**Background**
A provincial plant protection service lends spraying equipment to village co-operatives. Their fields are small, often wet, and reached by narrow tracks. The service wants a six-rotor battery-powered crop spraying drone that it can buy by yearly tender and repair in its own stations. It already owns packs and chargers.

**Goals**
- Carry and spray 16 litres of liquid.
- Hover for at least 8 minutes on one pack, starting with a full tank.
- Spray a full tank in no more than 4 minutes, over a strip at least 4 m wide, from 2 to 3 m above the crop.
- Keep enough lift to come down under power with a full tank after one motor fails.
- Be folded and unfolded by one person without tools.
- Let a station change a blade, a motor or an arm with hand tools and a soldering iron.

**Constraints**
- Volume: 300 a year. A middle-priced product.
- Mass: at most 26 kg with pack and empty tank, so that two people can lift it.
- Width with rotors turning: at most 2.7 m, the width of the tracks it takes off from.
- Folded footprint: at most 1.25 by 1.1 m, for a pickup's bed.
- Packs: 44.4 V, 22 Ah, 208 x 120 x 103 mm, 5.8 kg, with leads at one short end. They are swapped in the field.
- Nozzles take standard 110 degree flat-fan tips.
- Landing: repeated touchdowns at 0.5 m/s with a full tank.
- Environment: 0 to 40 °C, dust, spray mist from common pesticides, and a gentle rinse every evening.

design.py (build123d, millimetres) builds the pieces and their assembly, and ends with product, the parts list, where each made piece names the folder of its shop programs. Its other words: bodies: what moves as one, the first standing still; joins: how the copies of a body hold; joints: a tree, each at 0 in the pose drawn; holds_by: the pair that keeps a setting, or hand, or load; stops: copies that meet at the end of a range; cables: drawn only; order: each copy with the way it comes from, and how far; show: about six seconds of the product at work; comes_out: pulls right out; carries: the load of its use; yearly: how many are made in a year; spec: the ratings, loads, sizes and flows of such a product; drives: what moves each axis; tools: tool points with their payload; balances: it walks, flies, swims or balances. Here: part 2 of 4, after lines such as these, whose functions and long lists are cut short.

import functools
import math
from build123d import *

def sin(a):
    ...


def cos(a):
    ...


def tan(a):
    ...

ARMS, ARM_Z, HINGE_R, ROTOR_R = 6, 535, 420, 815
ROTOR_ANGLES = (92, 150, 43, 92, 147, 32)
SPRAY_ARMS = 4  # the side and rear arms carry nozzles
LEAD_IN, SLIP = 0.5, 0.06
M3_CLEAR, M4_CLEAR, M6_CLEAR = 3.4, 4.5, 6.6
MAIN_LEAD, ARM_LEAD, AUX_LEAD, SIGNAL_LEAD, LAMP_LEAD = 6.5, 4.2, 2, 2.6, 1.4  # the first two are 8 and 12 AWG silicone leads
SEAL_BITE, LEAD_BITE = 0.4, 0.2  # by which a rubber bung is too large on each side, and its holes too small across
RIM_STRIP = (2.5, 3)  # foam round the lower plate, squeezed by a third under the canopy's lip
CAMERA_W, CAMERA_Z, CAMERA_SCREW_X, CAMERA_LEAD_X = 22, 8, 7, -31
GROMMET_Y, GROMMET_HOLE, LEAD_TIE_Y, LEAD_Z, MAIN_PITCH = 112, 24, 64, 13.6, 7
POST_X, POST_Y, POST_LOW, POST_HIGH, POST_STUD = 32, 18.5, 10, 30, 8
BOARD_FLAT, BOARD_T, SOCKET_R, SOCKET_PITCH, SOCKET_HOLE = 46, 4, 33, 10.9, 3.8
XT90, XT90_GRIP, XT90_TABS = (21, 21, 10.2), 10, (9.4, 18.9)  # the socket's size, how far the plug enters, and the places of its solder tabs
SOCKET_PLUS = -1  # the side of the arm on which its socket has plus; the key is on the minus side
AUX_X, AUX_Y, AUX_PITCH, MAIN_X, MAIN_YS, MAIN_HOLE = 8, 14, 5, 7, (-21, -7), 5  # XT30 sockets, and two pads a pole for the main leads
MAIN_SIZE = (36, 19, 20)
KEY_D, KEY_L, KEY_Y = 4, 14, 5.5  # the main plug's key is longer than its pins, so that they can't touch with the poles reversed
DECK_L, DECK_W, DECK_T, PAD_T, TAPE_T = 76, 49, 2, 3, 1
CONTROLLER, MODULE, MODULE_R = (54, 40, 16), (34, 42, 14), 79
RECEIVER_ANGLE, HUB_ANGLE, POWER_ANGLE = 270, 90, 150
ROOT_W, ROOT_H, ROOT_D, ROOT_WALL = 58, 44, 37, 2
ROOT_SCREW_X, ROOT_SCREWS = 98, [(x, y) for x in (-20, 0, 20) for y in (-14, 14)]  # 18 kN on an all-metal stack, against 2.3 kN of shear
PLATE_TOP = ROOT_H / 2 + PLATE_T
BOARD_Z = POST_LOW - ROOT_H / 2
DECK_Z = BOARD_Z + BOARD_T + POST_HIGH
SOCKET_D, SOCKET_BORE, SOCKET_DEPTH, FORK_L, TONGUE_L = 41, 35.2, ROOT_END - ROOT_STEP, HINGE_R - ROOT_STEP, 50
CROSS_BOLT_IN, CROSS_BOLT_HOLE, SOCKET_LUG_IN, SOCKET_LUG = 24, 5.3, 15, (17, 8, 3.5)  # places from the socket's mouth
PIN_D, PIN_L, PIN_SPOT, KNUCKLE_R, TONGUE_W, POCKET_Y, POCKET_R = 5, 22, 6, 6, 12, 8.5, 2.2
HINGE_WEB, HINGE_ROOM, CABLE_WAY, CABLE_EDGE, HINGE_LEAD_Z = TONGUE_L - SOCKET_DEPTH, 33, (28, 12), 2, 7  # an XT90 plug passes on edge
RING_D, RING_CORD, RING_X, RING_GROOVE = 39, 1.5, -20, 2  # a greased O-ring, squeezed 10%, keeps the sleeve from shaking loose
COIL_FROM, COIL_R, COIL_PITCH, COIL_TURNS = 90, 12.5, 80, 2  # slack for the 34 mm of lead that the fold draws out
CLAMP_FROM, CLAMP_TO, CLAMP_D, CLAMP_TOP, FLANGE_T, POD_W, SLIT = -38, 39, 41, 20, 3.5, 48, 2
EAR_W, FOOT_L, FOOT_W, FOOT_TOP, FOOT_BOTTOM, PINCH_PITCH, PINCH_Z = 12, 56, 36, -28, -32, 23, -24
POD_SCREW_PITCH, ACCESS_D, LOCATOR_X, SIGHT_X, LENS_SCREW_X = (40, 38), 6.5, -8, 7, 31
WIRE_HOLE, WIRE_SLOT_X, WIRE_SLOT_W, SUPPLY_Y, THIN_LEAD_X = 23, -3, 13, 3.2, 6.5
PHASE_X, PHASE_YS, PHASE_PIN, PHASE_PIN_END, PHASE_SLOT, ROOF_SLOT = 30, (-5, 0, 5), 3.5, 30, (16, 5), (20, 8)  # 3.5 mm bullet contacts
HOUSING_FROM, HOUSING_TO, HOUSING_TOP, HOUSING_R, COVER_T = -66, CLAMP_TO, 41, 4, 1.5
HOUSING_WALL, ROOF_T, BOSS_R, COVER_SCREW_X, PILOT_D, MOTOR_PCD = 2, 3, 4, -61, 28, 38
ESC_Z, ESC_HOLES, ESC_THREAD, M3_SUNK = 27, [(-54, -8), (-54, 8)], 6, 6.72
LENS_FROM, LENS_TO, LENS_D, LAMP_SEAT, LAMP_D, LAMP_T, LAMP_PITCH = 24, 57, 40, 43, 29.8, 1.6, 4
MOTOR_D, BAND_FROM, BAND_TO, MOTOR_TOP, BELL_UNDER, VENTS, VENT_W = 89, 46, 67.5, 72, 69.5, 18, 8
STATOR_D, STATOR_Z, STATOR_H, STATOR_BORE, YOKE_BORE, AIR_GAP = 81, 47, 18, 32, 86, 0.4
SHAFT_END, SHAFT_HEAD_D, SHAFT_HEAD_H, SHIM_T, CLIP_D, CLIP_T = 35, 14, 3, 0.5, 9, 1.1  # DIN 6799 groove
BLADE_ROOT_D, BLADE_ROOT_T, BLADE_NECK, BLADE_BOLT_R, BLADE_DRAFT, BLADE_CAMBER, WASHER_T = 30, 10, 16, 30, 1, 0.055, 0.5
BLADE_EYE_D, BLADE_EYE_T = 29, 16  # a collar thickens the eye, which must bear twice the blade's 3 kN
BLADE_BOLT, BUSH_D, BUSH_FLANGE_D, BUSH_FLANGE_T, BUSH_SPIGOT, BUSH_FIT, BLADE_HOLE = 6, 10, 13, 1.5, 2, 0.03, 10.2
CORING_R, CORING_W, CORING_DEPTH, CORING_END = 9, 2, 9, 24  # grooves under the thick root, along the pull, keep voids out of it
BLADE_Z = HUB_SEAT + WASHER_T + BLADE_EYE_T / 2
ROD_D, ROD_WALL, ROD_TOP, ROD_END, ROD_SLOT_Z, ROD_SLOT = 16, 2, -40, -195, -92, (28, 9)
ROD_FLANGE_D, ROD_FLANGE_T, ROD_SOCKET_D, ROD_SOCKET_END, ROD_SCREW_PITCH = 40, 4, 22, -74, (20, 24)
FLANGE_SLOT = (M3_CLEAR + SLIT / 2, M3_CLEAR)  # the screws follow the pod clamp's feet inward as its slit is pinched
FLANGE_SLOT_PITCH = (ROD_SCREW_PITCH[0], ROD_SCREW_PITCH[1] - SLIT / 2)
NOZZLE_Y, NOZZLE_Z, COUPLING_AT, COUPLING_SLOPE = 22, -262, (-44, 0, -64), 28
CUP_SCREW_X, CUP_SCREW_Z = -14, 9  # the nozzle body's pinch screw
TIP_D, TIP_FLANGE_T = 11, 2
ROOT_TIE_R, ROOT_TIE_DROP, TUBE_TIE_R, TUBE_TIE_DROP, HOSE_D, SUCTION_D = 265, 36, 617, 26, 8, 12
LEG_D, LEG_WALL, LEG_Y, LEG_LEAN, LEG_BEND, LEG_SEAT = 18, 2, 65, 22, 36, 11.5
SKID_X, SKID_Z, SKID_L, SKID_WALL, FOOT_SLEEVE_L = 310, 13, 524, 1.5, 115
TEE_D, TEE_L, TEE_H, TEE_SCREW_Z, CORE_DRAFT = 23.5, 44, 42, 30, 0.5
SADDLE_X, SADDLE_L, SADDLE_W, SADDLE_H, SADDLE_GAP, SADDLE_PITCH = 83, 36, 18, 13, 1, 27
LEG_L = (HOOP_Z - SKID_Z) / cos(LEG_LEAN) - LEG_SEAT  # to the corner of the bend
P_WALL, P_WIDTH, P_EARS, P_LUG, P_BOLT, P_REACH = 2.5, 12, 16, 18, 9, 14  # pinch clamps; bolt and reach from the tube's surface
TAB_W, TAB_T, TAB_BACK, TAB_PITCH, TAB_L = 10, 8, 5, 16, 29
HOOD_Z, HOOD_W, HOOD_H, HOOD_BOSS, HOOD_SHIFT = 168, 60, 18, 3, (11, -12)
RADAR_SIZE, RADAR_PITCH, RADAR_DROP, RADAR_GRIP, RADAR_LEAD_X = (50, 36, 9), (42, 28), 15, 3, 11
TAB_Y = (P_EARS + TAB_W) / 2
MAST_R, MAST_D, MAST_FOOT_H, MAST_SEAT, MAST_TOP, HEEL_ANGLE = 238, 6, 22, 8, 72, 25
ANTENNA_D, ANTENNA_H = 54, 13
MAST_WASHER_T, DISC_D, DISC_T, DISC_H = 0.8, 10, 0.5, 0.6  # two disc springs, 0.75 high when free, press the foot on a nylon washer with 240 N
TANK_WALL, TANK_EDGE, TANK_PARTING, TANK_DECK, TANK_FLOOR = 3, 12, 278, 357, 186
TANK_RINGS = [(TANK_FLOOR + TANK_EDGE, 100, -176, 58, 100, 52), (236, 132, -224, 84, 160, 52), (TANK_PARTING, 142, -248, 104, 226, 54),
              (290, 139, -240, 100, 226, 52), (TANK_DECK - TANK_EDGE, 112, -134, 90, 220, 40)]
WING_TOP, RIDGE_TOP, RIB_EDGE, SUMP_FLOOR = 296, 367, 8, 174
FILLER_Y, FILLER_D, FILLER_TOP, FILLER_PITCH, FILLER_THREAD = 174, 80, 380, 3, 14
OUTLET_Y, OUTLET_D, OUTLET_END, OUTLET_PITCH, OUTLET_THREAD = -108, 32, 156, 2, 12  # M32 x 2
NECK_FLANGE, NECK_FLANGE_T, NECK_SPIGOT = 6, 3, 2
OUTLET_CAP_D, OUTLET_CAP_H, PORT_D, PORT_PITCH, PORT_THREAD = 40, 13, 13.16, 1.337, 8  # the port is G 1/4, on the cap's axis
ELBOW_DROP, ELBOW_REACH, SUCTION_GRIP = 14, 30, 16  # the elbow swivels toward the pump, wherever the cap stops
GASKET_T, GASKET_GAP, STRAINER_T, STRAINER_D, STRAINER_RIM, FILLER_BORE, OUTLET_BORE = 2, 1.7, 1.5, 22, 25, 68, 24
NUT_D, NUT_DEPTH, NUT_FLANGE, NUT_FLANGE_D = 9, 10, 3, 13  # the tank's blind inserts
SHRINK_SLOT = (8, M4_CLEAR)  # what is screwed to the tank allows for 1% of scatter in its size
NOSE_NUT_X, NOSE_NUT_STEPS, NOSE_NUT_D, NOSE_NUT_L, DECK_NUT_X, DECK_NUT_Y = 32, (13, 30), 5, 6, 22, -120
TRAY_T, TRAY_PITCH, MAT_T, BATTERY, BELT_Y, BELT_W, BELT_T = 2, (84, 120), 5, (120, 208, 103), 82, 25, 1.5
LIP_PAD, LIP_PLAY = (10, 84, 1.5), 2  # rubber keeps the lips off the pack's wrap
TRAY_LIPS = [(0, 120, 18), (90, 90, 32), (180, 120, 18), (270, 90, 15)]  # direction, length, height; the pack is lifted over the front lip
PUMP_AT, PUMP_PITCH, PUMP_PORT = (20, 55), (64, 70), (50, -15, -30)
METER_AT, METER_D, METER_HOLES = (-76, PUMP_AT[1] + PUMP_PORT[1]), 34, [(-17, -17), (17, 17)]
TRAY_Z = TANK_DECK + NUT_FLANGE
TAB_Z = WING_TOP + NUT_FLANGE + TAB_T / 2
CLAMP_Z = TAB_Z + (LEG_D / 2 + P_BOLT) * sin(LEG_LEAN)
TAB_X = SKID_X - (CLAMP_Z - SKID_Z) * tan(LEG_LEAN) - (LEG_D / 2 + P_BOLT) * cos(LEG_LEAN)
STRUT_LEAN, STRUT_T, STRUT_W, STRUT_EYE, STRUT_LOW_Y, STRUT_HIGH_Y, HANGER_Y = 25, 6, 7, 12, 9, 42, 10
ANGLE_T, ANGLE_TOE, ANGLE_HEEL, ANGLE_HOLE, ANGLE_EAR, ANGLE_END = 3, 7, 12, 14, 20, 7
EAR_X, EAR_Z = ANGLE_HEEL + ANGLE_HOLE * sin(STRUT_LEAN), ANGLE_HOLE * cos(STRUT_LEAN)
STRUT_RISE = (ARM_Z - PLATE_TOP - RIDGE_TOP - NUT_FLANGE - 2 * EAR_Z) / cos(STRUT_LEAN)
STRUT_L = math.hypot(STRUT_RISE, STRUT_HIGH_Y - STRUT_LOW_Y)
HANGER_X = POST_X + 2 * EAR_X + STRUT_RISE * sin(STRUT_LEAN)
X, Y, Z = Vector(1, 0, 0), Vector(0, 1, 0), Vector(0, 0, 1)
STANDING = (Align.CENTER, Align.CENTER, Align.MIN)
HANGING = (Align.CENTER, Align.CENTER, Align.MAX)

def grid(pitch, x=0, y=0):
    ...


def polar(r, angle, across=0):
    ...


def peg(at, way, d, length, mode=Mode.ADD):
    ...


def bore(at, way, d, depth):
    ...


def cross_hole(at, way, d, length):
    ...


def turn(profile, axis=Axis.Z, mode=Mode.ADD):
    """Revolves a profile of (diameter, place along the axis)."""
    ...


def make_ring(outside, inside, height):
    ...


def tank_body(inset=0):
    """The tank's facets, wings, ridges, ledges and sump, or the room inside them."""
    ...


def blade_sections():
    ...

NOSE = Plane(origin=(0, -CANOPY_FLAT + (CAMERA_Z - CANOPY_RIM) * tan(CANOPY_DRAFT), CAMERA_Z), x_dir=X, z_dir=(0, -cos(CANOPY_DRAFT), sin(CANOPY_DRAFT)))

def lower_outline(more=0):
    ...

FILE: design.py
def blade_coring():
    with BuildPart(mode=Mode.PRIVATE) as coring:
        with BuildSketch(Plane.XY.offset(-BLADE_EYE_T / 2)):
            Circle(CORING_R + CORING_W / 2)
            Circle(CORING_R - CORING_W / 2, mode=Mode.SUBTRACT)
            split(bisect_by=Plane.YZ, keep=Keep.BOTTOM)
            with Locations((CORING_R / 2, 0)), GridLocations(0, 2 * CORING_R, 1, 2):
                SlotCenterToCenter(CORING_R, CORING_W)
        extrude(amount=CORING_DEPTH, taper=2 * BLADE_DRAFT)
        start = CORING_R - CORING_W / 2
        with BuildSketch(Plane.XY.offset(-BLADE_EYE_T / 2)):
            with Locations(((start + CORING_END) / 2, 0)), GridLocations(0, 2 * CORING_R / 3, 1, 4):
                SlotCenterToCenter(CORING_END - start, CORING_W)
        extrude(amount=CORING_DEPTH, taper=2 * BLADE_DRAFT)
    return coring.part


@functools.cache
def make_blade_ccw():
    with BuildPart() as blade:
        with BuildSketch(Plane.XY.offset(-BLADE_ROOT_T / 2)):
            SlotCenterPoint((BLADE_NECK, 0), (0, 0), BLADE_ROOT_D)
        extrude(amount=BLADE_ROOT_T, taper=BLADE_DRAFT)
        split(bisect_by=Plane.YZ.offset(BLADE_NECK), keep=Keep.BOTTOM)
        loft(blade_sections())
        half = BLADE_EYE_T / 2
        turn([(0, -half), (BLADE_EYE_D, -half), (BLADE_EYE_D + BLADE_EYE_T * tan(BLADE_DRAFT), 0), (BLADE_EYE_D, half), (0, half)])
        with Locations((-BLADE_ROOT_D / 2 - 0.1, 0, -BLADE_ROOT_T / 2)):  # the gate's land
            Box(2, 4, 2.5, align=(Align.MIN, Align.CENTER, Align.MIN))
        cross_hole((0, 0, 0), Z, BLADE_HOLE, 2 * BLADE_ROOT_T)
        chamfer(blade.edges(Select.LAST).filter_by(GeomType.CIRCLE).sort_by(Axis.Z)[0], 0.4)  # leads onto the bush
        add(blade_coring(), mode=Mode.SUBTRACT)
    return blade.part


def make_blade_cw():
    with BuildPart() as blade:
        mirror(make_blade_ccw(), Plane.XZ)
    return blade.part


# ---------------------------------------------------------------- drop rod
ROD_SOCKET_OUTSIDE = [(ROD_SOCKET_D - 3, ROD_SOCKET_END), (ROD_SOCKET_D - 1, ROD_SOCKET_END + 1), (ROD_SOCKET_D, FOOT_BOTTOM - 12), (ROD_SOCKET_D + 2, FOOT_BOTTOM - ROD_FLANGE_T),
                      (ROD_FLANGE_D - 2, FOOT_BOTTOM - ROD_FLANGE_T), (ROD_FLANGE_D, FOOT_BOTTOM - ROD_FLANGE_T + 1), (ROD_FLANGE_D, FOOT_BOTTOM)]
ROD_SOCKET_INSIDE = [(ROD_D + 1.2, ROD_SOCKET_END), (ROD_D + 0.2, ROD_SOCKET_END + LEAD_IN), (ROD_D + 0.2, ROD_TOP), (ROD_D - 3, ROD_TOP), (ROD_D - 3, FOOT_BOTTOM)]


def make_rod_socket():
    with BuildPart() as socket:
        turn(ROD_SOCKET_OUTSIDE + ROD_SOCKET_INSIDE[::-1])
        with BuildSketch(Plane.XY.offset(FOOT_BOTTOM)), Locations(grid(FLANGE_SLOT_PITCH)):
            SlotOverall(*FLANGE_SLOT, rotation=90)
        extrude(amount=-ROD_FLANGE_T, mode=Mode.SUBTRACT)
    return socket.part


def make_drop_rod():
    with BuildPart() as rod:
        peg((0, 0, ROD_END), Z, ROD_D, ROD_TOP - ROD_END)
        bore((0, 0, ROD_END), Z, ROD_D - 2 * ROD_WALL, ROD_TOP - ROD_END)
        with BuildSketch(Plane.YZ):  # the hose enters here and runs down inside
            with Locations((0, ROD_SLOT_Z)):
                SlotOverall(*ROD_SLOT, rotation=90)
        extrude(amount=-ROD_D, mode=Mode.SUBTRACT)
    return rod.part


# ---------------------------------------------------------------- landing gear
TAPPING_PILOT = 2.3


def on_leg(side, distance):
    """A point of a leg's axis, that far from the skid's."""
    return Vector(side * (SKID_X - distance * sin(LEG_LEAN)), 0, SKID_Z + distance * cos(LEG_LEAN))


def make_leg_hoop():  # a left and a right leg in one tube
    with BuildPart() as hoop:
        with BuildLine() as path:
            FilletPolyline(on_leg(1, LEG_SEAT), on_leg(1, LEG_SEAT + LEG_L), on_leg(-1, LEG_SEAT + LEG_L), on_leg(-1, LEG_SEAT), radius=LEG_BEND)
        with BuildSketch(Plane(origin=on_leg(1, LEG_SEAT), z_dir=on_leg(1, 1) - on_leg(1, 0))):
            Circle(LEG_D / 2)
            Circle(LEG_D / 2 - LEG_WALL, mode=Mode.SUBTRACT)
        sweep(path=path.wire())
        for side in (-1, 1):
            bore(on_leg(side, TEE_SCREW_Z), (side * cos(LEG_LEAN), 0, sin(LEG_LEAN)), TAPPING_PILOT, LEG_D)
    return hoop.part


def make_skid():
    with BuildPart() as skid:
        peg((0, -SKID_L / 2, 0), Y, LEG_D, SKID_L)
        cross_hole((0, 0, 0), Y, LEG_D - 2 * SKID_WALL, SKID_L)
        for side in (-1, 1):
            bore((0, side * LEG_Y, 0), X, TAPPING_PILOT, LEG_D)
    return skid.part


def tee_body():
    with BuildPart(mode=Mode.PRIVATE) as body:
        peg((0, -TEE_L / 2, 0), Y, TEE_D + 0.5, TEE_L)
        peg((0, 0, 0), Z, TEE_D, TEE_H)
    return body.part


def tee_cores(past=0):
    """The three drafted bores."""
    r = LEG_D / 2 + 0.12
    return [Solid.make_cone(r, r + (length + past) * tan(CORE_DRAFT), length + past, Plane(origin=at, z_dir=way))
            for at, way, length in (((0, 0, 0), Y, TEE_L / 2), ((0, 0, 0), -Y, TEE_L / 2), ((0, 0, LEG_SEAT), Z, TEE_H - LEG_SEAT))]


def make_skid_tee():
    with BuildPart() as tee:
        add(tee_body())
        for core in tee_cores(1):
            add(core, mode=Mode.SUBTRACT)
        for z in (0, TEE_SCREW_Z):
            bore((0, 0, z), X, 3.2, TEE_D)
    return tee.part


def make_skid_foot():
    return make_ring(2 * SKID_Z, LEG_D - 0.6, FOOT_SLEEVE_L)


def make_skid_plug():
    stem = LEG_D - 2 * SKID_WALL + 0.6
    with BuildPart() as plug:
        turn([(0, 0), (8, 0), (9, -12), (stem - 1.5, -12), (stem, -10), (stem, 0), (22, 0), (21.5, 2), (18, 3.5), (0, 3.5)])
    return plug.part


def saddle_outline():
    with BuildSketch(mode=Mode.PRIVATE) as outline:
        with Locations((0, SADDLE_GAP / 2)):
            RectangleRounded(SADDLE_L, SADDLE_H - SADDLE_GAP / 2, 1, align=(Align.CENTER, Align.MIN))
        Circle((LEG_D + SLIP) / 2, mode=Mode.SUBTRACT)
    return outline.sketch


def make_leg_saddle():
    with BuildPart() as saddle:
        extrude(Plane.YZ * saddle_outline(), SADDLE_W / 2, both=True)
        for side in (-1, 1):
            bore((0, side * SADDLE_PITCH / 2, 0), Z, M4_CLEAR, SADDLE_H)
    return saddle.part


def pinch_outline(d, lugs):
    with BuildSketch(mode=Mode.PRIVATE) as outline:
        Circle(d / 2 + P_WALL)
        for side, width in lugs:
            with Locations((side * (d / 2 + P_REACH) / 2, 0)):
                RectangleRounded(d / 2 + P_REACH, width, 1)
        fillet([v for v in outline.vertices() if abs(math.hypot(v.X, v.Y) - d / 2 - P_WALL) < 0.01 and abs(v.Y) > 1], 3.3)
    return outline.sketch


PINCH_EARS, MAST_LUG = (1, P_EARS), (-1, P_LUG)  # lugs: side, width


def pinch_clamp(d, lugs):
    """A slit collar; its screw passes one ear and is tapped into the other."""
    with BuildPart() as clamp:
        extrude(pinch_outline(d, lugs), P_WIDTH / 2, both=True)
        cross_hole((0, 0, 0), Z, d + SLIP, P_WIDTH)
        Box(2 * d, SLIT, P_WIDTH, align=(Align.MIN, Align.CENTER, Align.CENTER), mode=Mode.SUBTRACT)
        bore((d / 2 + P_BOLT, 0, 0), Y, M4_CLEAR, P_EARS)
        bore((d / 2 + P_BOLT, 0, 0), -Y, 4, P_EARS)
    return clamp.part


def make_leg_clamp():
    return pinch_clamp(LEG_D, [PINCH_EARS])


def make_mast_clamp():
    """Its lug is stepped back to one cheek, toward which the pivot screw draws the mast's foot."""
    with BuildPart() as clamp:
        add(pinch_clamp(ROOT_D, [PINCH_EARS, MAST_LUG]))
        with Locations((-ROOT_D / 2 - P_WALL, -TAB_W / 2 - MAST_WASHER_T, 0)):
            Box(P_REACH, P_LUG, P_WIDTH, align=(Align.MAX, Align.MIN, Align.CENTER), mode=Mode.SUBTRACT)
        bore((-ROOT_D / 2 - P_BOLT, 0, 0), -Y, 4, P_LUG)
    return clamp.part


def make_clamp_tab():
    with BuildPart() as tab:
        with Locations((TAB_L / 2 - TAB_BACK, 0, 0)):
            Box(TAB_L, TAB_W, TAB_T)
        cross_hole((0, 0, 0), Y, 4.2, TAB_W)
        with BuildSketch(), Locations((TAB_PITCH, 0)):
            SlotOverall(*SHRINK_SLOT)
        extrude(amount=TAB_T, both=True, mode=Mode.SUBTRACT)
    return tab.part


RADAR_SEAT = Plane(Pos(*HOOD_SHIFT, -RADAR_DROP) * Rot(LEG_LEAN, 0, 0))


def make_radar_hood():
    """It stands square to the leg; the seat inside takes out the lean, so that the radar looks plumb, inside the skid."""
    with BuildPart() as hood:
        with BuildSketch(Plane.XY.offset(-HOOD_BOSS)), Locations(HOOD_SHIFT):
            RectangleRounded(HOOD_W, HOOD_W, 8)
        extrude(amount=-HOOD_H)
        fillet(hood.edges().group_by(Axis.Z)[0], 2)
        peg((0, 0, 0), -Z, 12, HOOD_BOSS)
        with BuildSketch(RADAR_SEAT):
            RectangleRounded(RADAR_SIZE[0] + 1, RADAR_SIZE[1] + 1, 4)
        extrude(amount=-HOOD_H, mode=Mode.SUBTRACT)
        for x, y in grid(RADAR_PITCH):
            bore(RADAR_SEAT.from_local_coords((x, y, 0)), RADAR_SEAT.z_dir, M3_CLEAR, RADAR_GRIP)
            bore(RADAR_SEAT.from_local_coords((x, y, RADAR_GRIP)), RADAR_SEAT.z_dir, ACCESS_D, HOOD_H)
        cross_hole(RADAR_SEAT.origin + X * RADAR_LEAD_X, Z, ACCESS_D, 2 * HOOD_H)
        bore((0, 0, 0), -Z, 5, HOOD_H)  # for an M4 heat-set insert
    return hood.part


def make_mast_foot():
    """Its heel stands on the clamp's step when the mast is upright."""
    half, heel = TAB_W / 2, P_WALL - P_BOLT
    with BuildPart() as foot:
        with BuildSketch(Plane.XZ):
            Polygon((-half, heel), (half, heel + TAB_W * tan(HEEL_ANGLE)), (half, MAST_FOOT_H), (-half, MAST_FOOT_H), align=None)
        extrude(amount=half, both=True)
        cross_hole((0, 0, 0), Y, 4.2, TAB_W)
        bore((0, 0, MAST_SEAT), Z, MAST_D + 0.2, MAST_FOOT_H)
    return foot.part


def make_mast():
    with BuildPart() as mast:
        peg((0, 0, MAST_SEAT), Z, MAST_D, MAST_TOP - MAST_SEAT)
    return mast.part


# ---------------------------------------------------------------- tank
WING_NUTS = [Pos(x, y, WING_TOP) for x, y in grid((2 * (TAB_X - TAB_PITCH), 2 * (LEG_Y + TAB_Y)))]
TRAY_NUTS = [Pos(x, y, TANK_DECK) for x, y in grid(TRAY_PITCH)]
HANGER_NUTS = [Pos(x, y, RIDGE_TOP) for x, y in grid((2 * HANGER_X, 2 * HANGER_Y))]
FLOOR_NUTS = [Pos(x, y, TANK_FLOOR) * Rot(180, 0, 0) for x, y in grid(PUMP_PITCH, *PUMP_AT) + [(METER_AT[0] + u, METER_AT[1] + v) for u, v in METER_HOLES]]
TANK_NUTS = WING_NUTS + TRAY_NUTS + HANGER_NUTS + FLOOR_NUTS
DECK_NUTS = [Pos(side * DECK_NUT_X, DECK_NUT_Y, TANK_DECK) for side in (-1, 1)]  # spares in front of the battery


def nose_nuts():
    """Four spare inserts on the facet under the tank's nose."""
    low, high = (Vector(0, ring[2], ring[0]) for ring in TANK_RINGS[1:3])
    down = (low - high).normalized()
    out = down.cross(X)
    return [Plane(origin=high + out * TANK_EDGE + down * step + X * side * NOSE_NUT_X, z_dir=out).location for side in (-1, 1) for step in NOSE_NUT_STEPS]


TANK_OPENINGS = [((0, FILLER_Y, TANK_DECK), -Z, FILLER_BORE + 2 * NECK_SPIGOT), ((0, OUTLET_Y, SUMP_FLOOR), Z, OUTLET_BORE + 2 * NECK_SPIGOT)]
NOSE_SEATS = [(place, NOSE_NUT_D, NOSE_NUT_L + 1) for place in nose_nuts()]
INSERT_SEATS = [(place, NUT_D, NUT_DEPTH + 1) for place in TANK_NUTS] + [(place, NOSE_NUT_D, NOSE_NUT_L + 1) for place in DECK_NUTS] + NOSE_SEATS


def insert_core(d, depth, wall=0):
    """The pointed pin that cores an insert's seat to size, or the boss that the wall makes round it."""
    d, shoulder = d + 2 * wall, -depth - wall * tan(30)
    tip = shoulder - (d / 2 - 1) * tan(30)
    with BuildPart(mode=Mode.PRIVATE) as core:
        turn([(0, 0.5 - wall), (d + 2, 0.5 - wall), (d, -0.5 - wall), (d, shoulder), (2, tip), (0, tip)])
        fillet(core.edges().filter_by(GeomType.CIRCLE).sort_by(Axis.Z)[1], 1 + wall / 2)
    return core.part


def tank_form(inset=0):
    """The tank as a full body with its cored seats, or the room inside it."""
    with BuildPart(mode=Mode.PRIVATE) as form:
        add(tank_body(inset))
        add([place * insert_core(d, depth, inset) for place, d, depth in INSERT_SEATS], mode=Mode.SUBTRACT)
    return form.part


def make_tank():
    with BuildPart() as tank:
        add(tank_form())
        add(tank_form(TANK_WALL), mode=Mode.SUBTRACT)
        for at, way, d in TANK_OPENINGS:
            bore(at, way, d, 2 * TANK_WALL)
    return tank.part


def neck_outside(d, pitch, thread_length, height, opening):
    """From the mouth down: thread, relief, the flange that is spin-welded to the tank, and its spigot."""
    relief, flange, spigot = d - 1.5 * pitch, d + 2 * NECK_FLANGE, opening + 2 * NECK_SPIGOT - 0.3
    return [(d - 1, 0), (d, -LEAD_IN), (d, -thread_length), (relief, -thread_length), (relief, NECK_FLANGE_T - height), (flange, NECK_FLANGE_T - height),
            (flange, -height), (spigot, -height), (spigot, -height - TANK_WALL)]


FILLER_NECK = neck_outside(FILLER_D, FILLER_PITCH, FILLER_THREAD, FILLER_TOP - TANK_DECK, FILLER_BORE)
OUTLET_NECK = neck_outside(OUTLET_D, OUTLET_PITCH, OUTLET_THREAD, SUMP_FLOOR - OUTLET_END, OUTLET_BORE)


def tank_neck(outside, opening):
    with BuildPart() as neck:
        turn(outside + [(opening, outside[-1][1]), (opening, -LEAD_IN), (opening + 1, 0)])
    return neck.part


def make_filler_neck():
    return tank_neck(FILLER_NECK, FILLER_BORE)


def make_outlet_neck():
    return tank_neck(OUTLET_NECK, OUTLET_BORE)


CAP_SEAT, CAP_RELIEF = -GASKET_GAP, 2.5  # the strainer's rim lies sunk in the seat, so that the gasket seals cap against neck
OUTLET_CAP_OUTSIDE = [(OUTLET_CAP_D - 1, OUTLET_THREAD), (OUTLET_CAP_D, OUTLET_THREAD - LEAD_IN), (OUTLET_CAP_D, 1 - OUTLET_CAP_H), (OUTLET_CAP_D - 2, -OUTLET_CAP_H)]
OUTLET_CAP_INSIDE = [(OUTLET_D, OUTLET_THREAD), (OUTLET_D, CAP_RELIEF), (OUTLET_D + 0.5, CAP_RELIEF), (OUTLET_D + 0.5, CAP_SEAT), (STRAINER_RIM + 0.3, CAP_SEAT),
                     (STRAINER_RIM + 0.3, CAP_SEAT - STRAINER_T)]


def make_outlet_cap():
    with BuildPart() as cap:
        turn(OUTLET_CAP_OUTSIDE + [(PORT_D, -OUTLET_CAP_H), (PORT_D, CAP_SEAT - STRAINER_T)] + OUTLET_CAP_INSIDE[::-1])
    return cap.part


def make_outlet_gasket():
    return make_ring(OUTLET_D + 1.2, STRAINER_D - 0.6, GASKET_T)


def make_filler_gasket():
    return make_ring(FILLER_D + 1, FILLER_BORE, GASKET_T)


def angle_outline():
    """A flat toe and an ear that leans with the struts."""
    half = ANGLE_T / 2 / cos(STRUT_LEAN)
    tip = [polar(ANGLE_EAR, 90 + STRUT_LEAN, side * ANGLE_T / 2) for side in (-1, 1)]
    return [(-ANGLE_HEEL - half, 0), (ANGLE_TOE, 0), (ANGLE_TOE, ANGLE_T), (half - ANGLE_HEEL - ANGLE_T * tan(STRUT_LEAN), ANGLE_T), *[(x - ANGLE_HEEL, z) for x, z in tip]]


EAR_WAY = Vector(cos(STRUT_LEAN), 0, sin(STRUT_LEAN))


def hanger_angle(strut_y, toe_ys, slotted=False):
    with BuildPart() as angle:
        with BuildSketch(Plane.XZ):
            Polygon(*angle_outline(), align=None)
        extrude(amount=strut_y + ANGLE_END, both=True)
        with BuildSketch(), Locations([(0, y) for y in toe_ys]):
            SlotOverall(*SHRINK_SLOT) if slotted else Circle(M4_CLEAR / 2)
        extrude(amount=ANGLE_T, mode=Mode.SUBTRACT)
        for y in (-strut_y, strut_y):
            cross_hole((-EAR_X, y, EAR_Z), EAR_WAY, M4_CLEAR, 2 * ANGLE_T)
    return angle.part


def make_hanger_foot():
    return hanger_angle(STRUT_LOW_Y, [-HANGER_Y, HANGER_Y], slotted=True)


def make_hanger_rail():
    return hanger_angle(STRUT_HIGH_Y, [-POST_Y, POST_Y])


def strut_outline():
    with BuildSketch(mode=Mode.PRIVATE) as outline:
        Rectangle(STRUT_L, STRUT_W, align=(Align.MIN, Align.CENTER))
        with Locations((0, 0), (STRUT_L, 0)):
            Circle(STRUT_EYE / 2)
        fillet([v for v in outline.vertices() if abs(v.Y) > 1], 8)
    return outline.sketch


def make_tank_strut():
    with BuildPart() as strut:
        extrude(strut_outline(), STRUT_T)
        for x in (0, STRUT_L):
            bore((x, 0, 0), Z, 4, STRUT_T)
    return strut.part


def lip_root(angle):
    """How far from the tray's middle the bend of a lip starts; its inside radius is one thickness."""
    return BATTERY[angle // 90 % 2] / 2 + LIP_PLAY - TRAY_T


def tray_floor():
    with BuildSketch(mode=Mode.PRIVATE) as floor:
        RectangleRounded(*BATTERY[:2], 6)
        for angle, length, _ in TRAY_LIPS:  # a relief at each end of a bend
            with Locations(Rot(0, 0, angle) * Pos(lip_root(angle), 0)), GridLocations(0, length + 3, 1, 2):
                SlotOverall(7, 3, mode=Mode.SUBTRACT)
        for x, y in grid(TRAY_PITCH):
            with Locations((x, y)):
                SlotOverall(*SHRINK_SLOT, rotation=math.degrees(math.atan2(y, x)), mode=Mode.SUBTRACT)
        for side in (-1, 1):
            with Locations((side * 27, 0)), GridLocations(0, 19, 1, 5):
                SlotOverall(46, 9, rotation=side * 25, mode=Mode.SUBTRACT)
    return floor.sketch


def make_battery_tray():
    with BuildPart() as tray:
        extrude(tray_floor(), TRAY_T)
        for angle, length, height in TRAY_LIPS:
            with BuildSketch(Plane.XZ.rotated((0, 0, angle))), Locations((lip_root(angle), 2 * TRAY_T)):
                Circle(2 * TRAY_T)
                Circle(TRAY_T, mode=Mode.SUBTRACT)
                Rectangle(2 * TRAY_T, 2 * TRAY_T, align=(Align.MIN, Align.MAX), mode=Mode.INTERSECT)
                with Locations((TRAY_T, 0)):
                    Rectangle(TRAY_T, height - 2 * TRAY_T, align=Align.MIN)
            extrude(amount=length / 2, both=True)
    return tray.part


def make_lip_pad():
    with BuildPart() as pad:
        with BuildSketch():
            RectangleRounded(*LIP_PAD[:2], 2)
        extrude(amount=LIP_PAD[2])
    return pad.part


def make_battery_pad():
    with BuildPart() as pad:
        with BuildSketch():
            RectangleRounded(BATTERY[0] - 4, BATTERY[1] - 4, 4)
            with Locations(grid(TRAY_PITCH)):
                Circle(7, mode=Mode.SUBTRACT)
        extrude(amount=MAT_T)
    return pad.part


# ---------------------------------------------------------------- standard parts
def hex_socket(top, across, depth):
    extrude(Plane.XY.offset(top) * Face(Wire.make_polygon([polar(across / 2 / cos(30), 60 * k) for k in range(6)])), depth, dir=-Z, mode=Mode.SUBTRACT)


def shank(d, length):
    return [(0, -length), (0.77 * d, -length), (d, 0.12 * d - length), (d, 0)]


@functools.cache
def make_cap_screw(d, length):  # ISO 4762
    head, key = {2: (3.8, 1.5), 3: (5.5, 2.5), 4: (7, 3)}[d]
    with BuildPart() as screw:
        turn(shank(d, length) + [(head, 0), (head, 0.9 * d), (0.9 * head, d), (0, d)])
        hex_socket(d, key, 0.55 * d)
    return screw.part


@functools.cache
def make_button_screw(d, length):  # ISO 7380
    head, key = {3: (5.7, 2), 4: (7.6, 2.5), 6: (10.5, 4)}[d]
    high = 0.55 * d
    with BuildPart() as screw:
        turn(shank(d, length) + [(head, 0), (head, 0.15 * high), (0.82 * head, 0.62 * high), (0.5 * head, high), (0, high)])
        hex_socket(high, key, 0.6 * high)
    return screw.part


def make_sunk_screw():  # ISO 10642 M3 x 8
    with BuildPart() as screw:
        turn(shank(3, 8)[:-1] + [(3, (3 - M3_SUNK) / 2), (M3_SUNK, 0), (0, 0)])
        hex_socket(0, 2, 1.2)
    return screw.part


def make_tapping_screw():
    with BuildPart() as screw:
        turn([(0, -9.5), (0.6, -9.5), (2.9, -7.2), (2.9, 0), (5.5, 0), (5.5, 1.4), (3.6, 2.4), (0, 2.4)])
        hex_socket(2.4, 2, 1.3)
    return screw.part


def make_lock_nut():  # ISO 10511 M4
    with BuildPart() as nut:
        with BuildSketch():
            RegularPolygon(3.5, 6, major_radius=False)
        extrude(amount=3.2)
        turn([(0, 3.2), (6.6, 3.2), (5.6, 5), (0, 5)])
        bore((0, 0, 0), Z, 4, 5)
    return nut.part


def make_post(height, stud):
    with BuildPart() as post:
        with BuildSketch():
            RegularPolygon(3.5, 6, major_radius=False)
        extrude(amount=height)
        bore((0, 0, height), -Z, 4, 10 if stud else height)
        if stud:
            peg((0, 0, 0), -Z, 4, stud)
    return post.part


def make_cross_barrel():
    with BuildPart() as barrel:
        turn([(0, 1.8), (5, 1.8), (8, 0.6), (8, 0), (5, 0), (5, -40), (4, -40), (4, -28), (0, -28)])
        hex_socket(1.8, 2.5, 1.3)
    return barrel.part


def make_hinge_pin():
    with BuildPart() as pin:
        Cylinder(PIN_D / 2, PIN_L, align=STANDING)
        chamfer(pin.edges().filter_by(GeomType.CIRCLE), LEAD_IN)
    return pin.part


def make_sleeve_ring():
    with BuildPart() as ring:
        Torus((RING_D + RING_CORD) / 2, RING_CORD / 2)
    return ring.part


def make_shaft_clip():
    with BuildPart() as clip:
        with BuildSketch():
            Circle(18.5 / 2)
            Circle(CLIP_D / 2, mode=Mode.SUBTRACT)
            Rectangle(12, 0.85 * CLIP_D, align=(Align.MIN, Align.CENTER), mode=Mode.SUBTRACT)
        extrude(amount=CLIP_T)
    return clip.part


def make_tank_insert():
    with BuildPart() as insert:  # its barbs and knurl, 0.4 high, are melted into the seat and left off here
        turn([(0, -NUT_DEPTH), (NUT_D, -NUT_DEPTH), (NUT_D, 0), (NUT_FLANGE_D, 0), (NUT_FLANGE_D, NUT_FLANGE), (4, NUT_FLANGE), (4, 1 - NUT_DEPTH), (0, 1 - NUT_DEPTH)])
    return insert.part


def make_grommet(hole, leads, panel, lip):
    """leads: (x, y, diameter) of each that it closes round."""
    rim, waist = hole + 2 * lip, hole + LEAD_BITE
    with BuildPart() as grommet:
        turn([(0, -lip), (rim, -lip), (rim, 0), (waist, 0), (waist, panel), (rim, panel), (rim, panel + lip), (0, panel + lip)])
        for x, y, d in leads:
            bore((x, y, -lip), Z, d, panel + 2 * lip)
    return grommet.part


def make_rim_strip():
    with BuildPart() as strip:
        extrude(lower_outline(RIM_STRIP[0]) - lower_outline(), -RIM_STRIP[1])
    return strip.part


def make_disc_spring():
    with BuildPart() as spring:
        turn([(DISC_D, 0), (DISC_D, DISC_T), (4.2, DISC_H), (4.2, DISC_H - DISC_T)])
    return spring.part


def make_lead_tie(width, depth):
    """A post with a tie that grips a bundle of leads."""
    height, corner = LEAD_Z + ROOT_H / 2, min(depth, MAIN_LEAD) / 2 - 0.05
    with BuildPart() as tie:
        Cylinder(5, height - depth / 2 - 0.5, align=STANDING)
        with BuildSketch(Plane.XZ), Locations((0, height)):
            RectangleRounded(width + 2.4, depth + 2.4, corner + 1.2)
            RectangleRounded(width, depth, corner, mode=Mode.SUBTRACT)
        extrude(amount=2.5, both=True)
        bore((0, 0, 0), Z, 4, 11)
    return tie.part


def make_socket_lug():
    """A saddle with a tunnel for a tie."""
    length, width, height = SOCKET_LUG
    with BuildPart() as lug:
        Box(length, width, SOCKET_D / 2 + height, align=HANGING)
        fillet(lug.edges().group_by(Axis.Z)[0], 1.5)
        cross_hole((0, 0, 0), X, SOCKET_D, length)
        cross_hole((0, 0, 0), X, SOCKET_D + 3, 5)
    return lug.part


def make_band(d, width):
    """A rubber band, stretched onto a seat of that diameter."""
    return make_ring(d + 5, d - 1.2, width)

def make_hose_tie(d, drop):
    """A tie round the arm, with a stand-off and a loop for the hose."""
    with BuildPart() as tie:
        with BuildSketch(Plane.YZ):
            Circle(d / 2 + 1.3)
            Rectangle(5, drop, align=(Align.CENTER, Align.MAX))
            Circle(d / 2, mode=Mode.SUBTRACT)
            with Locations((0, -drop)):
                Circle(HOSE_D / 2 + 1.5)
                Circle(HOSE_D / 2 + 0.2, mode=Mode.SUBTRACT)
        extrude(amount=3, both=True)
    return tie.part


def make_battery_strap():
    high = TRAY_T + MAT_T + BATTERY[2]
    with BuildPart() as strap:
        with BuildSketch(Plane.XZ), Locations((0, high / 2)):
            RectangleRounded(BATTERY[0] + 2 * BELT_T, high + 2 * BELT_T, BELT_T)
            Rectangle(BATTERY[0], high, mode=Mode.SUBTRACT)
        extrude(amount=BELT_W / 2, both=True)
    return strap.part


# ---------------------------------------------------------------- bought units
def make_stator():
    """36 wound teeth on a spoked hub; the phases end in a block with three pins, which plug into the controller."""
    with BuildPart() as stator:
        with BuildSketch():
            Circle(28)
            with PolarLocations(33, 36):
                Rectangle(14, 2.4)
            with PolarLocations(STATOR_D / 2 - 0.7, 36):
                Rectangle(1.2, 5.4)
            with PolarLocations(23, 8, start_angle=22.5):
                Circle(3, mode=Mode.SUBTRACT)
            Circle(STATOR_BORE / 2, mode=Mode.SUBTRACT)
        extrude(amount=STATOR_H)
        with Locations((0, 0, STATOR_H / 2)), PolarLocations(33.5, 36):
            Box(10, 4.4, STATOR_H + 5)
        with BuildSketch(), Locations((PHASE_X, 0)):
            SlotOverall(PHASE_SLOT[0] - 0.2, PHASE_SLOT[1] - 0.2, rotation=90)
        extrude(amount=HOUSING_TOP - STATOR_Z)
        for y in PHASE_YS:
            peg((PHASE_X, y, 0), -Z, PHASE_PIN, STATOR_Z - PHASE_PIN_END)
        chamfer(stator.edges().group_by(Axis.Z)[0], LEAD_IN)
    return stator.part


def make_magnet_ring():
    """A steel yoke with 40 magnets."""
    with BuildPart() as ring:
        turn([(YOKE_BORE, BAND_FROM), (MOTOR_D, BAND_FROM), (MOTOR_D, BAND_TO), (YOKE_BORE, BAND_TO)])
        with Locations((0, 0, STATOR_Z)), PolarLocations(STATOR_D / 2 + AIR_GAP, 40):
            Box(2.4, 5.2, STATOR_H - 0.5, align=(Align.MIN, Align.CENTER, Align.MIN))
    return ring.part


def make_speed_controller():
    """Board, power stage under its heat plate, capacitors, processor and the sockets of the three phases."""
    top = ESC_Z + 1.6
    with BuildPart() as esc:
        with Locations((-14, 0, ESC_Z)):
            Box(95, 28, 1.6, align=STANDING)
        with Locations((-50, 0, top)), GridLocations(7, 12, 3, 2):
            Box(5, 6, 2, align=STANDING)
        with Locations((-50, 0, top + 2)):
            Box(22, 26, HOUSING_TOP - ROOF_T - top - 2, align=STANDING)
        for y in (-9, 0, 9):
            peg((-37, y, top + 3.8), X, 8, 17)
        with Locations((0, 0, top), (18, 0, top)):
            Box(9, 9, 1.4, align=STANDING)
        with Locations((PHASE_X, 0, top)):
            Box(7, 18, HOUSING_TOP - ROOF_T - top, align=STANDING)
        for y in PHASE_YS:
            bore((PHASE_X, y, PHASE_PIN_END - 1), Z, PHASE_PIN - PLUG_GRIP, 10)
        for x, y in ESC_HOLES:
            bore((x, y, HOUSING_TOP - ROOF_T), -Z, 3, ESC_THREAD)
    return esc.part


def make_module(size, ports):
    """A cased electronic module; ports: the angles of the faces that carry a row of keyed sockets."""
    with BuildPart() as module:
        with BuildSketch():
            RectangleRounded(*size[:2], 3)
        extrude(amount=size[2])
        chamfer(module.edges().group_by(Axis.Z)[-1], 1)
        for angle in ports:
            deep, wide = size[:2] if angle % 180 == 0 else size[1::-1]
            with Locations(Rot(0, 0, angle) * Pos(deep / 2, 0, size[2] / 2)):
                Box(2, wide - 16, 7)
    return module.part


PLUG_GRIP = 0.04


def xt90_nose(more=0):
    """The keyed part of the plug that enters the socket."""
    length, width, height = XT90
    with BuildPart(mode=Mode.PRIVATE) as nose:
        with Locations((length - XT90_GRIP / 2, 0, height / 2)):
            Box(XT90_GRIP, width - 2 + more, height - 2 + more)
        chamfer([edge for edge in nose.edges().filter_by(Axis.X) if edge.center().Y * SOCKET_PLUS < 0], 2.5)
    return nose.part


def make_arm_socket():
    with BuildPart() as socket:
        Box(*XT90, align=(Align.MIN, Align.CENTER, Align.MIN))
        add(xt90_nose(), mode=Mode.SUBTRACT)
    return socket.part


def make_arm_plug():
    with BuildPart() as plug:
        with Locations((XT90[0], 0, 0)):
            Box(XT90_GRIP, *XT90[1:], align=(Align.MIN, Align.CENTER, Align.MIN))
        add(xt90_nose(PLUG_GRIP))
    return plug.part


def make_aux_socket(under=0):
    with BuildPart() as socket:
        Box(10.2, 5.2, 4, align=STANDING)
        Box(8.6 - under, 3.6 - under, 9, align=STANDING)
        chamfer(socket.edges().filter_by(Axis.Z).group_by(Axis.Z)[-1].group_by(Axis.X)[0], 1.2)
    return socket.part


def make_aux_plug():
    with BuildPart() as plug:
        with Locations((0, 0, 4)):
            Box(10.2, 5.2, 10, align=STANDING)
        add(make_aux_socket(PLUG_GRIP), mode=Mode.SUBTRACT)
    return plug.part


def make_lead_plug(width, thickness, length, male):
    """A ribbed two-pole plug; its leads leave at the top."""
    with BuildPart() as plug:
        with BuildSketch():
            RectangleRounded(width, thickness, 3)
        extrude(amount=length)
        chamfer(plug.edges().group_by(Axis.Z)[-1], 1.5)
        with BuildSketch(*[Plane.XY.offset(z) for z in (3, 7, 11)]):
            RectangleRounded(width + 1.5, thickness + 1.5, 3.5)
        extrude(amount=2)
        for side in (-1, 1):
            if male:
                peg((side * width / 4, 0, 0), -Z, thickness - 7, 12)
            else:
                bore((side * width / 4, 0, 0), Z, thickness - 7 - PLUG_GRIP, 13)
    return plug.part


def make_main_plug(male):
    """One half of the battery's connector, with its key or keyhole."""
    with BuildPart() as plug:
        add(make_lead_plug(*MAIN_SIZE, male))
        if male:
            peg((0, KEY_Y, 0), -Z, KEY_D - 0.2, KEY_L)
        else:
            bore((0, -KEY_Y, 0), Z, KEY_D, KEY_L + 1)
    return plug.part


def make_battery():
    with BuildPart() as battery:
        Box(*BATTERY, align=STANDING)
        fillet(battery.edges(), 3)
    return battery.part


def make_camera():
    with BuildPart() as camera:
        with BuildSketch():
            RectangleRounded(CAMERA_W, CAMERA_W, 3)
        extrude(amount=12)
        turn([(0, 12), (12, 12), (12, 15), (14, 15), (14, 20), (10, 20), (8, 19), (0, 19.5)])
        for side in (-1, 1):
            bore((side * CAMERA_SCREW_X, 0, 0), Z, 2, 6)
    return camera.part


def make_antenna():
    with BuildPart() as antenna:
        turn([(0, 0), (MAST_D + 0.2, 0), (MAST_D + 0.2, -8), (11, -8), (14, 2), (ANTENNA_D, 2), (ANTENNA_D, ANTENNA_H), (0, ANTENNA_H + 1.5)])
        fillet(antenna.edges().filter_by(GeomType.CIRCLE).sort_by(Axis.Z)[-1], 6)
    return antenna.part


def make_radar():
    with BuildPart() as radar:
        with BuildSketch():
            RectangleRounded(*RADAR_SIZE[:2], 4)
        extrude(amount=-RADAR_SIZE[2])
        fillet(radar.edges().group_by(Axis.Z)[0], 2)
        for x, y in grid(RADAR_PITCH):
            bore((x, y, 0), -Z, 3, 6)
    return radar.part


def make_pump():
    """Foot plate, motor and diaphragm head with a port on each side; it hangs from its slotted foot."""
    x, y, z = PUMP_PORT
    with BuildPart() as pump:
        with BuildSketch():
            RectangleRounded(PUMP_PITCH[0] + 14, PUMP_PITCH[1] + 14, 6)
            for u, v in grid(PUMP_PITCH):
                with Locations((u, v)):
                    SlotOverall(*SHRINK_SLOT, rotation=math.degrees(math.atan2(v, u)), mode=Mode.SUBTRACT)
        extrude(amount=-3)
        with BuildSketch(Plane.XZ.offset(-y)), Locations((0, z + 1)):
            RectangleRounded(52, 54, 9)
        extrude(amount=22, both=True)
        peg((0, y, z), Y, 48, 84)
        Box(20, 70, 8, align=HANGING)
        for side, d in ((1, SUCTION_D), (-1, HOSE_D)):
            peg((0, y, z), X * side, d + 7, x)
            bore((side * x, y, z), -X * side, d, 16)
        cross_hole((0, y, z), X, 6, 2 * x)
    return pump.part


def push_fit(way, reach):
    """A push-in socket for the delivery hose, with its release collar."""
    peg((0, 0, 0), way, 13, reach - 4)
    peg((0, 0, 0), way, 10.5, reach)
    peg(way * (reach - 2), way, 15, 2)


FITTING_REACH, METER_REACH, HOSE_GRIP = 18, 34, 11


def make_fitting(ways, reach=FITTING_REACH):
    with BuildPart(mode=Mode.PRIVATE) as fitting:
        for way in ways:
            push_fit(way, reach)
        for way in ways:
            bore(way * reach, -way, HOSE_D, HOSE_GRIP)
            bore(way * reach, -way, 6 if way.Z == 0 else 5.5, reach)
    return fitting.part


def make_flow_meter():
    """A turbine chamber between two push-in sockets; it hangs from its slotted foot."""
    with BuildPart() as meter:
        add(make_fitting((X, -X), METER_REACH))
        peg((0, 0, -9), Z, METER_D, 9 - PUMP_PORT[2])
        with BuildSketch(Plane.XY.offset(-PUMP_PORT[2])):
            SlotCenterPoint((0, 0), METER_HOLES[1], 14)
            for u, v in METER_HOLES:
                with Locations((u, v)):
                    SlotOverall(*SHRINK_SLOT, rotation=math.degrees(math.atan2(v, u)), mode=Mode.SUBTRACT)
        extrude(amount=-3)
        cross_hole((0, 0, 0), X, 6, 2 * METER_REACH)
    return meter.part


def make_outlet_fitting():
    """A threaded stem, and an elbow that swivels on it."""
    knee = Vector(0, 0, -ELBOW_DROP)
    with BuildPart() as fitting:
        with BuildSketch():
            RegularPolygon(10.5, 6, major_radius=False)
        extrude(amount=-4)
        turn([(0, PORT_THREAD), (PORT_D, PORT_THREAD), (PORT_D, 0), (20, 0), (20, -ELBOW_DROP - 8), (16, -ELBOW_DROP - 10), (0, -ELBOW_DROP - 10)])
        peg(knee, Y, 18, ELBOW_REACH - 4)
        peg(knee, Y, 15, ELBOW_REACH)
        peg(knee + Y * ELBOW_REACH, -Y, 19, 2)
        bore(knee + Y * ELBOW_REACH, -Y, SUCTION_D, SUCTION_GRIP)
        bore(knee, Y, 7, ELBOW_REACH)
        bore(knee - Z * 5, Z, 8, ELBOW_DROP + PORT_THREAD + 5)
    return fitting.part


def make_strainer():
    with BuildPart() as strainer:
        turn([(19, 0), (STRAINER_RIM, 0), (STRAINER_RIM, STRAINER_T), (STRAINER_D, STRAINER_T), (STRAINER_D, 44), (0, 44), (0, 42.5), (19, 42.5)])
        with Locations((0, 0, 24)), PolarLocations(10, 12):
            Box(6, 2.5, 32, mode=Mode.SUBTRACT)
    return strainer.part


def make_filler_cap():
    top = GASKET_GAP + 3
    with BuildPart() as cap:
        turn([(2, GASKET_GAP), (FILLER_D, GASKET_GAP), (FILLER_D, -FILLER_THREAD), (FILLER_D + 7, -FILLER_THREAD), (FILLER_D + 7, top - 1), (FILLER_D + 5, top),
              (22, top), (20, top + 4), (2, top + 4)])
        with Locations((0, 0, -FILLER_THREAD)), PolarLocations(FILLER_D / 2 + 3.5, 12):
            Cylinder(2.5, FILLER_THREAD + top - 2, align=STANDING)
    return cap.part


def make_nozzle_body():
    """Slit cup for the rod, hose socket, anti-drip valve and two outlets; its origin is the rod's end."""
    outlet = NOZZLE_Z - ROD_END
    with BuildPart() as body:
        turn([(0, 14), (21, 14), (21, -4), (18, -6), (18, -24), (24, -26), (24, -38), (17, -40), (17, outlet + 20), (0, outlet + 20)])
        peg((0, 0, -12), -X, 17, 20)
        with BuildSketch(Plane.YZ.offset(-16)), Locations((0, -12)):
            Circle(14)
            with PolarLocations(15, 10):
                Circle(2.2, mode=Mode.SUBTRACT)
        extrude(amount=-18)
        peg((0, -NOZZLE_Y - 9, outlet + 20), Y, 18, 2 * NOZZLE_Y + 18)
        for side in (-1, 1):
            peg((0, side * NOZZLE_Y, outlet), Z, 16, 20)
            bore((0, side * NOZZLE_Y, outlet), Z, 5, 20)
        cross_hole((0, 0, outlet + 20), Y, 6, 2 * NOZZLE_Y + 6)
        with Locations((CUP_SCREW_X + 1, 0, CUP_SCREW_Z)):
            Box(10, EAR_W, 10)
            Box(12, SLIT, 13, mode=Mode.SUBTRACT)
        bore((CUP_SCREW_X, 0, CUP_SCREW_Z), Y, M3_CLEAR, EAR_W)
        bore((CUP_SCREW_X, 0, CUP_SCREW_Z), -Y, 3, EAR_W)
        bore((0, 0, 0), Z, ROD_D + 0.1, 14)
        bore((0, 0, 0), -Z, HOSE_D, HOSE_GRIP)
        bore((0, 0, 0), -Z, 5, -outlet - 20)
    return body.part


def make_nozzle_cap():
    """It clamps the tip's flange, at whatever angle the tip is set."""
    with BuildPart() as cap:
        turn([(0, 9), (23, 9), (23, -4), (19, -9), (0, -9)])
        with Locations((0, 0, 2)):
            Box(32, 4, 12)
        bore((0, 0, 9), -Z, 16, 9 + TIP_FLANGE_T)
        bore((0, 0, 0), -Z, TIP_D + 0.2, 9)
    return cap.part


def make_nozzle_tip():
    """Its fan spreads along X."""
    with BuildPart() as tip:
        turn([(0, 0), (15, 0), (15, -TIP_FLANGE_T), (TIP_D, -TIP_FLANGE_T), (TIP_D, -9), (9, -15), (0, -15)])
        bore((0, 0, 0), -Z, 5, 12)
        bore((0, 0, 0), -Z, 1.2, 15)
        with Locations((0, 0, -15)):
            Box(12, 1, 3, mode=Mode.SUBTRACT)
    return tip.part


# ---------------------------------------------------------------- places
def facing(at, way):
    return Plane(origin=at, z_dir=way).location


def spot(place, *point):
    return (place * Pos(*point)).position


def heading(place, way):
    return list(spot(place, *way) - place.position)


FLIP, ALONG_X = Rot(180, 0, 0), Rot(0, 90, 0)
BODY = Pos(0, 0, ARM_Z)
ARM = [BODY * Rot(0, 0, 360 / ARMS * k) for k in range(ARMS)]
HINGE = [arm * Pos(HINGE_R, 0, 0) for arm in ARM]
POD = [arm * Pos(ROTOR_R, 0, 0) for arm in ARM]
SPRAY = POD[:SPRAY_ARMS]
TIPS = [Pos(spot(pod, 0, side * NOZZLE_Y, NOZZLE_Z)) for pod in SPRAY for side in (-1, 1)]  # all fans lie across the line of flight, a pair one behind the other
ROTOR = [Pos(pod.position) * Rot(0, 0, angle) for pod, angle in zip(POD, ROTOR_ANGLES)]
BLADE = [[rotor * Rot(0, 0, half) * Pos(BLADE_BOLT_R, 0, BLADE_Z) for half in (0, 180)] for rotor in ROTOR]
BANDED_ARMS = (2, 3, 4)
INSERT_PLACE = Pos(ROOT_SCREW_X, 0, ROOT_H / 2 - ROOT_WALL)
SIDES = [Rot(0, 0, 0), Rot(0, 0, 180)]
SKIDS = [side * Pos(SKID_X, 0, SKID_Z) * Rot(0, -LEG_LEAN, 0) for side in SIDES]
SKID_ENDS = [skid * facing((0, end * SKID_L / 2, 0), Y * end) for skid in SKIDS for end in (-1, 1)]
LEGS = [skid * Pos(0, end * LEG_Y, 0) for skid in SKIDS for end in (-1, 1)]  # right front, right rear, left rear, left front
LEG_HOOPS = (1, 2, 2, 1, 1)
LEG_CLAMPS = [leg * Pos(0, 0, (CLAMP_Z - SKID_Z) / cos(LEG_LEAN)) * Rot(0, 0, 180) * Rot(180 * (k % 2), 0, 0) for k, leg in enumerate(LEGS)]
LEG_CLAMPS.append(LEGS[0] * Pos(0, 0, (HOOD_Z - SKID_Z) / cos(LEG_LEAN)) * Rot(0, 0, 90))
TABS = [side * Pos(TAB_X, end * (LEG_Y + TAB_Y), TAB_Z) * Rot(0, 0, 180) for side in SIDES for end in (-1, 1)] + [LEG_CLAMPS[4] * Pos(LEG_D / 2 + P_BOLT, TAB_Y, 0)]
HOOD = TABS[4] * Pos(TAB_PITCH, 0, -TAB_T / 2)
RADAR = HOOD * RADAR_SEAT.location
HANGER_FEET = [side * Pos(HANGER_X, 0, RIDGE_TOP + NUT_FLANGE) for side in SIDES]
LIPS = [Rot(0, 0, angle) * Pos(lip_root(angle) + TRAY_T, 0, TRAY_Z + height - LIP_PAD[0] / 2) * Rot(0, -90, 0) for angle, _, height in TRAY_LIPS]
STRUT_UP = Vector(-sin(STRUT_LEAN), 0, cos(STRUT_LEAN)) * STRUT_RISE
STRUTS = [foot * Plane(Vector(-EAR_X, end * STRUT_LOW_Y, EAR_Z) + EAR_WAY * ANGLE_T / 2, STRUT_UP + Y * end * (STRUT_HIGH_Y - STRUT_LOW_Y), EAR_WAY).location
          for foot in HANGER_FEET for end in (-1, 1)]
MAST_CLAMP = ARM[1] * Pos(MAST_R, 0, 0) * ALONG_X
MAST = ARM[1] * Pos(MAST_R, 0, ROOT_D / 2 + P_BOLT)
SOCKETS = [arm * Pos(SOCKET_R, 0, BOARD_Z + BOARD_T) for arm in ARM]
AUX = [BODY * Pos(side * AUX_X, AUX_Y, BOARD_Z + BOARD_T) for side in (-1, 1)]
RECEIVER, BUS_HUB, POWER_MODULE = MODULES = [BODY * Rot(0, 0, angle) * Pos(MODULE_R, 0, PLATE_TOP + TAPE_T) for angle in (RECEIVER_ANGLE, HUB_ANGLE, POWER_ANGLE)]
FLIGHT = BODY * Pos(0, 0, DECK_Z + DECK_T + PAD_T)
CAMERA = BODY * NOSE.offset(TAPE_T).location
FILLER, OUTLET, PUMP = Pos(0, FILLER_Y, FILLER_TOP), Pos(0, OUTLET_Y, OUTLET_END), Pos(*PUMP_AT, TANK_FLOOR - NUT_FLANGE)
PORT = OUTLET * Pos(0, 0, -OUTLET_CAP_H)
METER = Pos(*METER_AT, PUMP.position.Z + PUMP_PORT[2])
HOSE_TEES = [Plane((-168, 0, 441), Z, Y).location, Plane((-70, 150, 470), X, Y).location, Plane((70, 150, 470), X, Y).location]
RISER_FOOT, RISER_AT = spot(METER, -METER_REACH - 24, 0, 0), Vector(-153, -5, 200)
RISER = Plane(RISER_AT, RISER_AT - RISER_FOOT, (RISER_AT - RISER_FOOT).cross(Z)).location
COUPLING = Pos(COUPLING_AT) * Rot(0, COUPLING_SLOPE, 0)
MAIN_PLUG = Pos(-14, -166, 452) * Rot(-22, -15, 0)
CHARGE_PLUG, CHARGE_SIZE = Pos(-2, -181, 345) * Rot(-20, 25, 0), (22, 13, 34)


# ---------------------------------------------------------------- cables and hoses
def run(d, finish, *corners):
    """A lead along straight lines through (body, point) corners, each rounded as widely as its neighbours allow."""
    bodies, points = [body for body, _ in corners], [Vector(point) for _, point in corners]
    ways = [(b - a).normalized() for a, b in zip(points, points[1:])]
    spans = [(b - a).length for a, b in zip(points, points[1:])]
    bends = [0] + [tan(u.get_angle(v) / 2) for u, v in zip(ways, ways[1:])] + [0]
    through = [[bodies[0], points[0], ways[0]]]
    for k in range(1, len(points) - 1):
        if bends[k] < 0.03:
            through.append([bodies[k], points[k], (ways[k - 1] + ways[k]).normalized()])
            continue
        radius = min(8 * d, (spans[k - 1] - 0.5) / (bends[k - 1] + bends[k]), (spans[k] - 0.5) / (bends[k] + bends[k + 1]))
        through += [[bodies[k], points[k] - ways[k - 1] * radius * bends[k], ways[k - 1]], [bodies[k], points[k] + ways[k] * radius * bends[k], ways[k]]]
    through.append([bodies[-1], points[-1], ways[-1]])
    return {"d": d, "finish": finish, "through": through}


def via(place, *points, body="frame"):
    return [(body, spot(place, *point)) for point in points]


WORLD = Location()
RED, BLACK, GREY, HOSE = "red rubber", "black rubber", "grey rubber", "#dfe6d2 plastic"
POLES = ((1, RED), (-1, BLACK))


def slack(k, phase):
    """Loose turns of a lead inside the arm's tube."""
    return via(HINGE[k], *[(COIL_FROM + COIL_PITCH * i / 6, *polar(COIL_R, phase + 60 * i)) for i in range(6 * COIL_TURNS + 1)], body=f"arm {k + 1}")


def arm_leads(k):
    """Supply pair and signal lead through root, hinge and tube; a pair to the lamp."""  # their braided sleeve in the hinge is left off
    arm, angle, leads = f"arm {k + 1}", 360 / ARMS * k, []
    for side, colour in POLES:
        pole = side * SOCKET_PLUS
        y, z, pin = pole * SUPPLY_Y, pole * HINGE_LEAD_Z, pole * SOCKET_PITCH / 2
        leads.append(run(ARM_LEAD, colour, *via(SOCKETS[k], (XT90[0] + XT90_GRIP, pin, XT90[2] / 2), (55, pin, XT90[2] / 2)),
                         *via(ARM[k], (125, 15 * side, -5), (190, 5 * side, 0), (330, 0, z)), *via(HINGE[k], (-8, 0, z)),
                         *via(HINGE[k], (20, 0, z), (55, 0, z), body=arm), *slack(k, 90 * pole), *via(POD[k], (-110, 2 * y, z / 2), (-50, y, -5), (0, y, -5), (0, y, ESC_Z), body=arm)))
        y = side * LAMP_PITCH / 2
        leads.append(run(LAMP_LEAD, colour, *via(POD[k], (THIN_LEAD_X, y, ESC_Z), (THIN_LEAD_X, y, 0), (LAMP_SEAT - LAMP_T, y, 0), body=arm)))
    face = (CONTROLLER[0] / 2 + 1) if k % 3 == 0 else (CONTROLLER[1] / 2 + 1) / abs(sin(angle))
    port, aside = FLIGHT.position.Z - ARM_Z + CONTROLLER[2] / 2, (-4.5, 5)  # it passes over the cross bolts
    leads.append(run(SIGNAL_LEAD, GREY, *via(ARM[k], (face, 0, port), (46, 0, port), (46, 0, 6), (125, 0, 6), (190, 0, 6), (330, *aside)),
                     *via(HINGE[k], (-45, *aside), (-22, 0, 0), (-6, 0, 0)), *via(HINGE[k], (20, *aside), (55, *aside), body=arm), *slack(k, 180),
                     *via(POD[k], (-110, 0, 3), (-THIN_LEAD_X, 0, 3), (-THIN_LEAD_X, 0, ESC_Z), body=arm)))
    return leads


def main_leads(side, colour):
    """The two leads of one pole, from their pads to the plug, and on to the pack."""
    leads, x, pole, front = [], side * MAIN_PITCH / 2, side * MAIN_SIZE[0] / 4, -BATTERY[1] / 2
    for pad, shift in zip(MAIN_YS, (MAIN_PITCH / 2, -MAIN_PITCH / 2)):
        y, z = shift - GROMMET_Y, LEAD_Z - shift
        leads.append(run(MAIN_LEAD, colour, *via(BODY, (side * MAIN_X, pad, BOARD_Z + BOARD_T), (side * MAIN_X, pad, z), (x, 6 - LEAD_TIE_Y, z), (x, y, z), (x, y, -40 - shift)),
                         *via(MAIN_PLUG, (pole, shift, MAIN_SIZE[2] + 14 - shift), (pole, shift, MAIN_SIZE[2]))))
        leads.append(run(MAIN_LEAD, colour, *via(WORLD, (pole, front, 398 + shift), (pole, front - 24, 398 + shift)),
                         *via(MAIN_PLUG, (pole, shift, shift - MAIN_SIZE[2] - 34), (pole, shift, -MAIN_SIZE[2]))))
    return leads
